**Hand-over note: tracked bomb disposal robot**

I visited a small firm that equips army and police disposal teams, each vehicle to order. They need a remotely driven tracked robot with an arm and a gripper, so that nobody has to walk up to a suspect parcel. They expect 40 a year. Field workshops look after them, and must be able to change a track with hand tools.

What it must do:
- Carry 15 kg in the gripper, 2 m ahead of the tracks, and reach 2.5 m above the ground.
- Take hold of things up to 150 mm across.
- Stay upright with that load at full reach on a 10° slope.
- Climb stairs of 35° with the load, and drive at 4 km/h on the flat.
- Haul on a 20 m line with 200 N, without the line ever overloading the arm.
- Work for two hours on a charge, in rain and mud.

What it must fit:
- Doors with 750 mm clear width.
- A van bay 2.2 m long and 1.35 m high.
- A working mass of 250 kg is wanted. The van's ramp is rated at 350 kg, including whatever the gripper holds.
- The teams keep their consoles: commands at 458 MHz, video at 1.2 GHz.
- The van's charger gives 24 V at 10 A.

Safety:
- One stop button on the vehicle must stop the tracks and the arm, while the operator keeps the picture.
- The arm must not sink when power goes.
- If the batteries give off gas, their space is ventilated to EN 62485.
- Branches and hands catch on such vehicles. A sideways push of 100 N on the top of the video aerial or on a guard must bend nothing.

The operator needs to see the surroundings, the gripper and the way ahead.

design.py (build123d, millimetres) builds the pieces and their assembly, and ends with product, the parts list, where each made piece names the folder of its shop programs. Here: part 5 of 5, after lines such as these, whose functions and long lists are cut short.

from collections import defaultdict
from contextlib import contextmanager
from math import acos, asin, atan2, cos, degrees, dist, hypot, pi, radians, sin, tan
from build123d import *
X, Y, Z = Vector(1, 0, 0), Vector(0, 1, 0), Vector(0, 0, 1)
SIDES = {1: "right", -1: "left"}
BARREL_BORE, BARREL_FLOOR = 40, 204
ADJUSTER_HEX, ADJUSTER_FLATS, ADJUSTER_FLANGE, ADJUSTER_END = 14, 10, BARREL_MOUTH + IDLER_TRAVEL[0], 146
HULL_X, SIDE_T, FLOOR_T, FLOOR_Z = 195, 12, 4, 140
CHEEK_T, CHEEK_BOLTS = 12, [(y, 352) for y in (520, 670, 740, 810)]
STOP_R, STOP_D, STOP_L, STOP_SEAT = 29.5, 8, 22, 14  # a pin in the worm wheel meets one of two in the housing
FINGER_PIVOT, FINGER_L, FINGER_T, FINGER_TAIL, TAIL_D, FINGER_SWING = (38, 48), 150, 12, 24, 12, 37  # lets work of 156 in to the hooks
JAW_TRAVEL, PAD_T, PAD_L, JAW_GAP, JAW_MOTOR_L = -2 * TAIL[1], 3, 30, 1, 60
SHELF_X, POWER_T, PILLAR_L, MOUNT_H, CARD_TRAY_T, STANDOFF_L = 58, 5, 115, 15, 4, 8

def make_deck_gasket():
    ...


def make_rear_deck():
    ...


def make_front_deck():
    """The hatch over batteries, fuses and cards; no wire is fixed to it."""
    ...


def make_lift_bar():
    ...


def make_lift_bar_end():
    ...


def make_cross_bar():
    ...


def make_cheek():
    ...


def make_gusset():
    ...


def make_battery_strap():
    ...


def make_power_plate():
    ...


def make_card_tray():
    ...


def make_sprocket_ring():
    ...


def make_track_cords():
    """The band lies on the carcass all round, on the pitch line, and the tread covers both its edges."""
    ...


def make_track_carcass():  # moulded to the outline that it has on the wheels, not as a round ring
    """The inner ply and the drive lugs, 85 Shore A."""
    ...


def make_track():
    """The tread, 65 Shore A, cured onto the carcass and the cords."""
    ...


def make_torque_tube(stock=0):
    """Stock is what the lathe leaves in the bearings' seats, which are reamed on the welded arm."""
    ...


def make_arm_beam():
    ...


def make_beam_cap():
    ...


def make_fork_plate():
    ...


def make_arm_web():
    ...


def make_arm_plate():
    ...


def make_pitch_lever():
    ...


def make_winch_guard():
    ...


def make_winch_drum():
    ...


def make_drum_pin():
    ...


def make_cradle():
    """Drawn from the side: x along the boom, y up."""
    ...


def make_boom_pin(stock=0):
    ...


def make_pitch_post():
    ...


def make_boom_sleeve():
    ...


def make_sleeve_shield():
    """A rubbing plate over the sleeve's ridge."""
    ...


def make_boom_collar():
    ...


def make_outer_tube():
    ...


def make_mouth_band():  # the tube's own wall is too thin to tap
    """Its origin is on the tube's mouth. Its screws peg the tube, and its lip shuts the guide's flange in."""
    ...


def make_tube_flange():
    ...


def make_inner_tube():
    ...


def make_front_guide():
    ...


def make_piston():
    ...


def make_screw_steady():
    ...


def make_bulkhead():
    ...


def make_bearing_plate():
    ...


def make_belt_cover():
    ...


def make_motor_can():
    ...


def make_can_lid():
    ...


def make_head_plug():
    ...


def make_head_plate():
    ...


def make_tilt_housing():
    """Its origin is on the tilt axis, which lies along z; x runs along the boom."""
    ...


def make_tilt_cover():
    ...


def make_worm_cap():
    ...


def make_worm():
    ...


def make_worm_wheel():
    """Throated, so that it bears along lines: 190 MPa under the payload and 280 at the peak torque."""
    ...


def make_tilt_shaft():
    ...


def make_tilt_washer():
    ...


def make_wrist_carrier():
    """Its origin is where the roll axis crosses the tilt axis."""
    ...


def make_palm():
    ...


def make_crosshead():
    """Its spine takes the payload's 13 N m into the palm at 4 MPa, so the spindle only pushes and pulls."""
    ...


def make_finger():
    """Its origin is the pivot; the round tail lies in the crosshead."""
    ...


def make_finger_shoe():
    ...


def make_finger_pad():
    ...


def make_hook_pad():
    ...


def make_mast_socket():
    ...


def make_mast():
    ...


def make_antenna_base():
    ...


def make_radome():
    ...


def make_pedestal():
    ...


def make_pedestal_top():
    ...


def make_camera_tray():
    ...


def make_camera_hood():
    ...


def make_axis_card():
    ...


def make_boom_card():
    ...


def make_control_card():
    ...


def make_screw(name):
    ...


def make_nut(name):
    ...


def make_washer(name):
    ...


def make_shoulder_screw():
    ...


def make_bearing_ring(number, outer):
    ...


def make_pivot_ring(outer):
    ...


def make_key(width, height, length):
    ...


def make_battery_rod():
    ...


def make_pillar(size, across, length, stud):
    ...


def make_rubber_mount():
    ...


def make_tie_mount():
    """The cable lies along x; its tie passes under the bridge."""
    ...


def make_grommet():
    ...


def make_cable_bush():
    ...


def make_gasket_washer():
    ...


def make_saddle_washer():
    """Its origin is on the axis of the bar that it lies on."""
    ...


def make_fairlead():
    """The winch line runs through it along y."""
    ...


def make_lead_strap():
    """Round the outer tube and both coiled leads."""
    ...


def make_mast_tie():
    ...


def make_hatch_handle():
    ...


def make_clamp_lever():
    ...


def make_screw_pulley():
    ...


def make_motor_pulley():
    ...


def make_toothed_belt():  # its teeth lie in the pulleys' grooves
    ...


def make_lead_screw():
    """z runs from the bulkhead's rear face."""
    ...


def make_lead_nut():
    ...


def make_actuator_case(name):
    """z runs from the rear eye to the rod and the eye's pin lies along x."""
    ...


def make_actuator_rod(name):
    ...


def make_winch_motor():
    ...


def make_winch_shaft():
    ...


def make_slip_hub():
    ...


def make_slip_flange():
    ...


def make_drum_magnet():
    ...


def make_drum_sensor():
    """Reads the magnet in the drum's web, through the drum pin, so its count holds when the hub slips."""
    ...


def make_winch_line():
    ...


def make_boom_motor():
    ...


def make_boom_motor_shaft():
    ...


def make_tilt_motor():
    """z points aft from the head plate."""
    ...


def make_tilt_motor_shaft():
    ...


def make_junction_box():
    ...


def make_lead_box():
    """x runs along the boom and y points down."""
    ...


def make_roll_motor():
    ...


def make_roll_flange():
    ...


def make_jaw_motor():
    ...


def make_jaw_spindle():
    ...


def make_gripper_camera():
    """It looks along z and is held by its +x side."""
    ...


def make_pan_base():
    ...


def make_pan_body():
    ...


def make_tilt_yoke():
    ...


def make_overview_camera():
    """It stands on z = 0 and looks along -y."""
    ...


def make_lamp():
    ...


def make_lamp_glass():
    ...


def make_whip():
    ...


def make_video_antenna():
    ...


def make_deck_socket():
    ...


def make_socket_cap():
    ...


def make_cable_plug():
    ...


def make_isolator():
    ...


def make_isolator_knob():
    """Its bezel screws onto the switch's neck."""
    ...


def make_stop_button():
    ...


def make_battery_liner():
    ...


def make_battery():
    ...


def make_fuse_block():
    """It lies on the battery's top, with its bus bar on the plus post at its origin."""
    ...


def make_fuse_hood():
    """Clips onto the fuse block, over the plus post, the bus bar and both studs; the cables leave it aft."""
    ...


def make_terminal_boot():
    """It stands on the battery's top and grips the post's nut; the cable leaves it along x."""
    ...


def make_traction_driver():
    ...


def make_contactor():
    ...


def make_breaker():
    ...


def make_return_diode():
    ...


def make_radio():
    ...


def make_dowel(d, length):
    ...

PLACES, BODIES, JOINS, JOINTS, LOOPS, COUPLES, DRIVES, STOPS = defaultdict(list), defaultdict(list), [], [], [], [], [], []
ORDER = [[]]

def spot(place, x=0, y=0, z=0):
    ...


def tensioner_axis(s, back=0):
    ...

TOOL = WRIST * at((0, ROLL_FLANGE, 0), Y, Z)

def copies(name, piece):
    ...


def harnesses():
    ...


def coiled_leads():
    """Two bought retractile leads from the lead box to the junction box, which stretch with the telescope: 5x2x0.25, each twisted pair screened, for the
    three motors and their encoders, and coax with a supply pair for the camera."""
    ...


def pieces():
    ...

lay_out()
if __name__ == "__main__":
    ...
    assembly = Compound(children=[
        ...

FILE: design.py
        *copies("Shift actuator rod", make_actuator_rod("Shift")),  # Shift actuator rod
        *copies("Shoulder screw", make_shoulder_screw()),  # Shoulder screw
        *copies("Tie mount", make_tie_mount()),  # Tie mount
        *copies("Power plate", make_power_plate()),  # Power plate
        *copies("Traction driver", make_traction_driver()),  # Traction driver
        *copies("Contactor", make_contactor()),  # Contactor
        *copies("Return diode", make_return_diode()),  # Return diode
        *copies("Fuse block", make_fuse_block()),  # Fuse block
        *copies("Fuse hood", make_fuse_hood()),  # Fuse hood
        *copies("Terminal boot", make_terminal_boot()),  # Terminal boot
        *copies("Axis breaker", make_breaker()),  # Axis breaker
        *copies("Control breaker", make_breaker()),  # Control breaker
        *copies("Tray pillar", make_pillar(6, 13, PILLAR_L, 16)),  # Tray pillar
        *copies("Rubber mount", make_rubber_mount()),  # Rubber mount
        *copies("Card tray", make_card_tray()),  # Card tray
        *copies("Grommet", make_grommet()),  # Grommet
        *copies("Standoff", make_pillar(3, 5.5, STANDOFF_L, 6)),  # Standoff
        *copies("Axis card", make_axis_card()),  # Axis card
        *copies("Boom card", make_boom_card()),  # Boom card
        *copies("Control card", make_control_card()),  # Control card
        *copies("Radio", make_radio()),  # Radio
        *copies("Battery liner", make_battery_liner()),  # Battery liner
        *copies("Battery", make_battery()),  # Battery
        *copies("Battery rod", make_battery_rod()),  # Battery rod
        *copies("Battery strap", make_battery_strap()),  # Battery strap
        *copies("Deck gasket", make_deck_gasket()),  # Deck gasket
        *copies("Gasket washer", make_gasket_washer()),  # Gasket washer
        *copies("Rear deck", make_rear_deck()),  # Rear deck
        *copies("Deck socket", make_deck_socket()),  # Deck socket
        *copies("Isolator", make_isolator()),  # Isolator
        *copies("Isolator knob", make_isolator_knob()),  # Isolator knob
        *copies("Stop button", make_stop_button()),  # Stop button
        *copies("Deck screw", make_screw("Button screw M6x16")),  # Deck screw
        *copies("Front deck", make_front_deck()),  # Front deck
        *copies("Hatch handle", make_hatch_handle()),  # Hatch handle
        *copies("Cable plug", make_cable_plug()),  # Cable plug
        *copies("Socket cap", make_socket_cap()),  # Socket cap
        *copies("Cross bar", make_cross_bar()),  # Cross bar
        *copies("Saddle washer", make_saddle_washer()),  # Saddle washer
        *copies("Gusset", make_gusset()),  # Gusset
        *copies("Cheek", make_cheek()),  # Cheek
        *copies("Cheek dowel", make_dowel(8, SIDE_T + CHEEK_T)),  # Cheek dowel
        *copies("Torque tube", make_torque_tube()),  # Torque tube
        *copies("Pivot bearing outer", make_pivot_ring(True)),  # Pivot bearing outer
        *copies("Pivot bearing inner", make_pivot_ring(False)),  # Pivot bearing inner
        *copies("Arm web", make_arm_web()),  # Arm web
        *copies("Arm beam", make_arm_beam()),  # Arm beam
        *copies("Beam cap", make_beam_cap()),  # Beam cap
        *copies("Lift bar", make_lift_bar()),  # Lift bar
        *copies("Lift bar end", make_lift_bar_end()),  # Lift bar end
        *copies("Pitch lever", make_pitch_lever()),  # Pitch lever
        *copies("Fork plate", make_fork_plate()),  # Fork plate
        *copies("Arm plate", make_arm_plate()),  # Arm plate
        *copies("Winch guard", make_winch_guard()),  # Winch guard
        *copies("Winch gearmotor", make_winch_motor()),  # Winch gearmotor
        *copies("Winch gearmotor shaft", make_winch_shaft()),  # Winch gearmotor shaft
        *copies("Key 6x6", make_key(6, 6, 25)),  # Key 6x6
        *copies("Winch drum", make_winch_drum()),  # Winch drum
        *copies("Slip hub", make_slip_hub()),  # Slip hub
        *copies("Slip hub flange", make_slip_flange()),  # Slip hub flange
        *copies("Drum magnet", make_drum_magnet()),  # Drum magnet
        *copies("Winch line", make_winch_line()),  # Winch line
        *copies("Drum pin", make_drum_pin()),  # Drum pin
        *copies("Drum sensor", make_drum_sensor()),  # Drum sensor
        *copies("Lift actuator", make_actuator_case("Lift")),  # Lift actuator
        *copies("Lift actuator rod", make_actuator_rod("Lift")),  # Lift actuator rod

        *copies("Track cords", make_track_cords()),  # Track cords
        *copies("Track carcass", make_track_carcass()),  # Track carcass
        *copies("Track", make_track()),  # Track
        *copies("Sprocket ring", make_sprocket_ring()),  # Sprocket ring
        *copies("Boom sleeve", make_boom_sleeve()),  # Boom sleeve
        *copies("Sleeve shield", make_sleeve_shield()),  # Sleeve shield
        *copies("Cradle", make_cradle()),  # Cradle
        *copies("Outer tube", make_outer_tube()),  # Outer tube
        *copies("Tube flange", make_tube_flange()),  # Tube flange
        *copies("Boom collar", make_boom_collar()),  # Boom collar
        *copies("Fairlead", make_fairlead()),  # Fairlead
        *copies("Clamp lever", make_clamp_lever()),  # Clamp lever
        *copies("Lead screw", make_lead_screw()),  # Lead screw
        *copies("Lead nut", make_lead_nut()),  # Lead nut
        *copies("Screw steady", make_screw_steady()),  # Screw steady
        *copies("Piston", make_piston()),  # Piston
        *copies("Inner tube", make_inner_tube()),  # Inner tube
        *copies("Front guide", make_front_guide()),  # Front guide
        *copies("Mouth band", make_mouth_band()),  # Mouth band
        *copies("Bulkhead", make_bulkhead()),  # Bulkhead
        *copies("Bearing plate", make_bearing_plate()),  # Bearing plate
        *copies("Boom motor", make_boom_motor()),  # Boom motor
        *copies("Boom motor shaft", make_boom_motor_shaft()),  # Boom motor shaft
        *copies("Motor pulley", make_motor_pulley()),  # Motor pulley
        *copies("Key 4x4", make_key(4, 4, 16)),  # Key 4x4
        *copies("Screw pulley", make_screw_pulley()),  # Screw pulley
        *copies("Toothed belt", make_toothed_belt()),  # Toothed belt
        *copies("Belt cover", make_belt_cover()),  # Belt cover
        *copies("Motor can", make_motor_can()),  # Motor can
        *copies("Can lid", make_can_lid()),  # Can lid
        *copies("Pitch post", make_pitch_post()),  # Pitch post
        *copies("Boom pin", make_boom_pin()),  # Boom pin
        *copies("Pitch actuator", make_actuator_case("Pitch")),  # Pitch actuator
        *copies("Pitch actuator rod", make_actuator_rod("Pitch")),  # Pitch actuator rod
        *copies("Head plug", make_head_plug()),  # Head plug
        *copies("Head plate", make_head_plate()),  # Head plate
        *copies("Tilt housing", make_tilt_housing()),  # Tilt housing
        *copies("Stop pin", make_dowel(STOP_D, STOP_L)),  # Stop pin
        *copies("Tilt shaft", make_tilt_shaft()),  # Tilt shaft
        *copies("Worm wheel", make_worm_wheel()),  # Worm wheel
        *copies("Tilt cover", make_tilt_cover()),  # Tilt cover
        *copies("Tilt washer", make_tilt_washer()),  # Tilt washer
        *copies("Worm", make_worm()),  # Worm
        *copies("Worm cap", make_worm_cap()),  # Worm cap
        *copies("Tilt gearmotor", make_tilt_motor()),  # Tilt gearmotor
        *copies("Tilt gearmotor shaft", make_tilt_motor_shaft()),  # Tilt gearmotor shaft
        *copies("Junction box", make_junction_box()),  # Junction box
        *copies("Lead box", make_lead_box()),  # Lead box
        *copies("Lead strap", make_lead_strap()),  # Lead strap
        *copies("Wrist carrier", make_wrist_carrier()),  # Wrist carrier
        *copies("Roll gearmotor", make_roll_motor()),  # Roll gearmotor
        *copies("Roll gearmotor flange", make_roll_flange()),  # Roll gearmotor flange
        *copies("Gripper camera", make_gripper_camera()),  # Gripper camera
        *copies("Palm", make_palm()),  # Palm
        *copies("Jaw motor", make_jaw_motor()),  # Jaw motor
        *copies("Jaw motor spindle", make_jaw_spindle()),  # Jaw motor spindle
        *copies("Crosshead", make_crosshead()),  # Crosshead
        *copies("Finger", make_finger()),  # Finger
        *copies("Finger shoe", make_finger_shoe()),  # Finger shoe
        *copies("Hook pad", make_hook_pad()),  # Hook pad
        *copies("Finger pad", make_finger_pad()),  # Finger pad
        *copies("Finger pin", make_dowel(8, 28)),  # Finger pin
        *copies("Mast socket", make_mast_socket()),  # Mast socket
        *copies("Cable bush", make_cable_bush()),  # Cable bush
        *copies("Mast", make_mast()),  # Mast
        *copies("Mast tie", make_mast_tie()),  # Mast tie
        *copies("Antenna base", make_antenna_base()),  # Antenna base
        *copies("Video transmitter", make_video_antenna()),  # Video transmitter
        *copies("Radome", make_radome()),  # Radome
        *copies("Whip aerial", make_whip()),  # Whip aerial
        *copies("Pedestal", make_pedestal()),  # Pedestal
        *copies("Pedestal top", make_pedestal_top()),  # Pedestal top
        *copies("Pan-tilt base", make_pan_base()),  # Pan-tilt base
        *copies("Pan-tilt body", make_pan_body()),  # Pan-tilt body
        *copies("Pan-tilt yoke", make_tilt_yoke()),  # Pan-tilt yoke
        *copies("Camera tray", make_camera_tray()),  # Camera tray
        *copies("Overview camera", make_overview_camera()),  # Overview camera
        *copies("Lamp", make_lamp()),  # Lamp
        *copies("Lamp glass", make_lamp_glass()),  # Lamp glass
        *copies("Camera hood", make_camera_hood()),  # Camera hood
        *copies("Bearing 6002 inner", make_bearing_ring("6002", False)),  # Bearing 6002 inner
        *copies("Bearing 6002 outer", make_bearing_ring("6002", True)),  # Bearing 6002 outer
        *copies("Bearing 6004 inner", make_bearing_ring("6004", False)),  # Bearing 6004 inner
        *copies("Bearing 6004 outer", make_bearing_ring("6004", True)),  # Bearing 6004 outer
        *copies("Bearing 6202 inner", make_bearing_ring("6202", False)),  # Bearing 6202 inner
        *copies("Bearing 6202 outer", make_bearing_ring("6202", True)),  # Bearing 6202 outer
        *copies("Bearing 6206 inner", make_bearing_ring("6206", False)),  # Bearing 6206 inner
        *copies("Bearing 6206 outer", make_bearing_ring("6206", True)),  # Bearing 6206 outer
        *copies("Bearing 7201 inner", make_bearing_ring("7201", False)),  # Bearing 7201 inner
        *copies("Bearing 7201 outer", make_bearing_ring("7201", True)),  # Bearing 7201 outer
        *copies("Button screw M3x5", make_screw("Button screw M3x5")),  # Button screw M3x5
        *copies("Button screw M3x8", make_screw("Button screw M3x8")),  # Button screw M3x8
        *copies("Button screw M4x10", make_screw("Button screw M4x10")),  # Button screw M4x10
        *copies("Button screw M4x6", make_screw("Button screw M4x6")),  # Button screw M4x6
        *copies("Button screw M4x8", make_screw("Button screw M4x8")),  # Button screw M4x8
        *copies("Button screw M5x12", make_screw("Button screw M5x12")),  # Button screw M5x12
        *copies("Button screw M5x6", make_screw("Button screw M5x6")),  # Button screw M5x6
        *copies("Button screw M6x12", make_screw("Button screw M6x12")),  # Button screw M6x12
        *copies("Button screw M6x16", make_screw("Button screw M6x16")),  # Button screw M6x16
        *copies("Button screw M6x8", make_screw("Button screw M6x8")),  # Button screw M6x8
        *copies("Button screw M8x16", make_screw("Button screw M8x16")),  # Button screw M8x16
        *copies("Cap screw M3x25", make_screw("Cap screw M3x25")),  # Cap screw M3x25
        *copies("Cap screw M3x6", make_screw("Cap screw M3x6")),  # Cap screw M3x6
        *copies("Cap screw M4x10", make_screw("Cap screw M4x10")),  # Cap screw M4x10
        *copies("Cap screw M4x12", make_screw("Cap screw M4x12")),  # Cap screw M4x12
        *copies("Cap screw M4x16", make_screw("Cap screw M4x16")),  # Cap screw M4x16
        *copies("Cap screw M4x8", make_screw("Cap screw M4x8")),  # Cap screw M4x8
        *copies("Cap screw M5x10", make_screw("Cap screw M5x10")),  # Cap screw M5x10
        *copies("Cap screw M5x16", make_screw("Cap screw M5x16")),  # Cap screw M5x16
        *copies("Cap screw M5x55", make_screw("Cap screw M5x55")),  # Cap screw M5x55
        *copies("Cap screw M6x10", make_screw("Cap screw M6x10")),  # Cap screw M6x10
        *copies("Cap screw M6x16", make_screw("Cap screw M6x16")),  # Cap screw M6x16
        *copies("Cap screw M6x20", make_screw("Cap screw M6x20")),  # Cap screw M6x20
        *copies("Cap screw M6x25", make_screw("Cap screw M6x25")),  # Cap screw M6x25
        *copies("Cap screw M8x20", make_screw("Cap screw M8x20")),  # Cap screw M8x20
        *copies("Countersunk screw M4x12", make_screw("Countersunk screw M4x12")),  # Countersunk screw M4x12
        *copies("Hex bolt M10x16", make_screw("Hex bolt M10x16")),  # Hex bolt M10x16
        *copies("Hex bolt M10x25", make_screw("Hex bolt M10x25")),  # Hex bolt M10x25
        *copies("Hex bolt M10x50", make_screw("Hex bolt M10x50")),  # Hex bolt M10x50
        *copies("Hex bolt M6x12", make_screw("Hex bolt M6x12")),  # Hex bolt M6x12
        *copies("Hex bolt M6x20", make_screw("Hex bolt M6x20")),  # Hex bolt M6x20
        *copies("Hex bolt M8x16", make_screw("Hex bolt M8x16")),  # Hex bolt M8x16
        *copies("Hex bolt M8x25", make_screw("Hex bolt M8x25")),  # Hex bolt M8x25
        *copies("Lock nut M10", make_nut("Lock nut M10")),  # Lock nut M10
        *copies("Lock nut M12", make_nut("Lock nut M12")),  # Lock nut M12
        *copies("Lock nut M8", make_nut("Lock nut M8")),  # Lock nut M8
        *copies("Set screw M4x6", make_screw("Set screw M4x6")),  # Set screw M4x6
        *copies("Thin nut M20", make_nut("Thin nut M20")),  # Thin nut M20
        *copies("Thin nut M24", make_nut("Thin nut M24")),  # Thin nut M24
        *copies("Lock nut M6", make_nut("Lock nut M6")),  # Lock nut M6
        *copies("Panel nut M22", make_nut("Panel nut M22")),  # Panel nut M22
        *copies("Panel nut M32", make_nut("Panel nut M32")),  # Panel nut M32
        *copies("Washer M5", make_washer("Washer M5")),  # Washer M5
        *copies("Small washer M12", make_washer("Small washer M12")),  # Small washer M12
        *copies("Thick washer M10", make_washer("Thick washer M10")),  # Thick washer M10
        *copies("Washer M20", make_washer("Washer M20")),  # Washer M20
    ])

    product = {
        "name": "Tracked bomb disposal robot",
        "yearly": 40,
        "pieces": pieces(),
        "bodies": BODIES,
        "joins": JOINS,
        "joints": JOINTS,
        "stops": STOPS,
        "loops": LOOPS,
        "couples": COUPLES,
        "drives": DRIVES,
        "springs": [{"copy": f"Tensioner spring-{k}", "from": ["hull", spot(tensioner_axis(s, BARREL_FLOOR))],
                     "to": [f"{SIDES[s]} tensioner", spot(tensioner_axis(s, ADJUSTER_END))]} for k, s in enumerate(SIDES, 1)],
        "rolls": {"along": list(Y), "wheels": []},
        "tools": [{"on": "Palm-1", "at": spot(TOOL, z=FINGER_PIVOT[1] + FINGER_L - PAD_L / 2), "payload_kg": 15}],
        "harnesses": harnesses(),
        "cables": coiled_leads(),
        "order": ORDER[0],
        "show": [
            {"move": {"roll": 300, "right track": 189, "left track": 189, "camera pan": 170}, "seconds": 1.5},
            {"move": {"lift": 55, "boom pitch": 25, "head tilt": -30, "jaws": JAW_TRAVEL, "camera tilt": 15}, "seconds": 1.5},
            {"move": {"telescope": 450, "gripper roll": 90}, "seconds": 1},
            {"move": {"jaws": 2}, "seconds": 0.5},
            {"move": {"lift": 30, "boom pitch": 55, "head tilt": -25, "camera tilt": 35}, "seconds": 1.5},
            {"move": {"roll": 0, "right track": 0, "left track": 0, "winch": 720, "lift": 0, "boom pitch": 0, "telescope": 0, "head tilt": 0, "gripper roll": 0, "camera pan": 0, "camera tilt": 0}, "seconds": 2},
        ],
        "spec": {
            "grams": 250000,
            "volts": 24,
            "loads": [{"on": "Palm-1", "newtons": 150, "way": list(-Z)}],
        },
    }
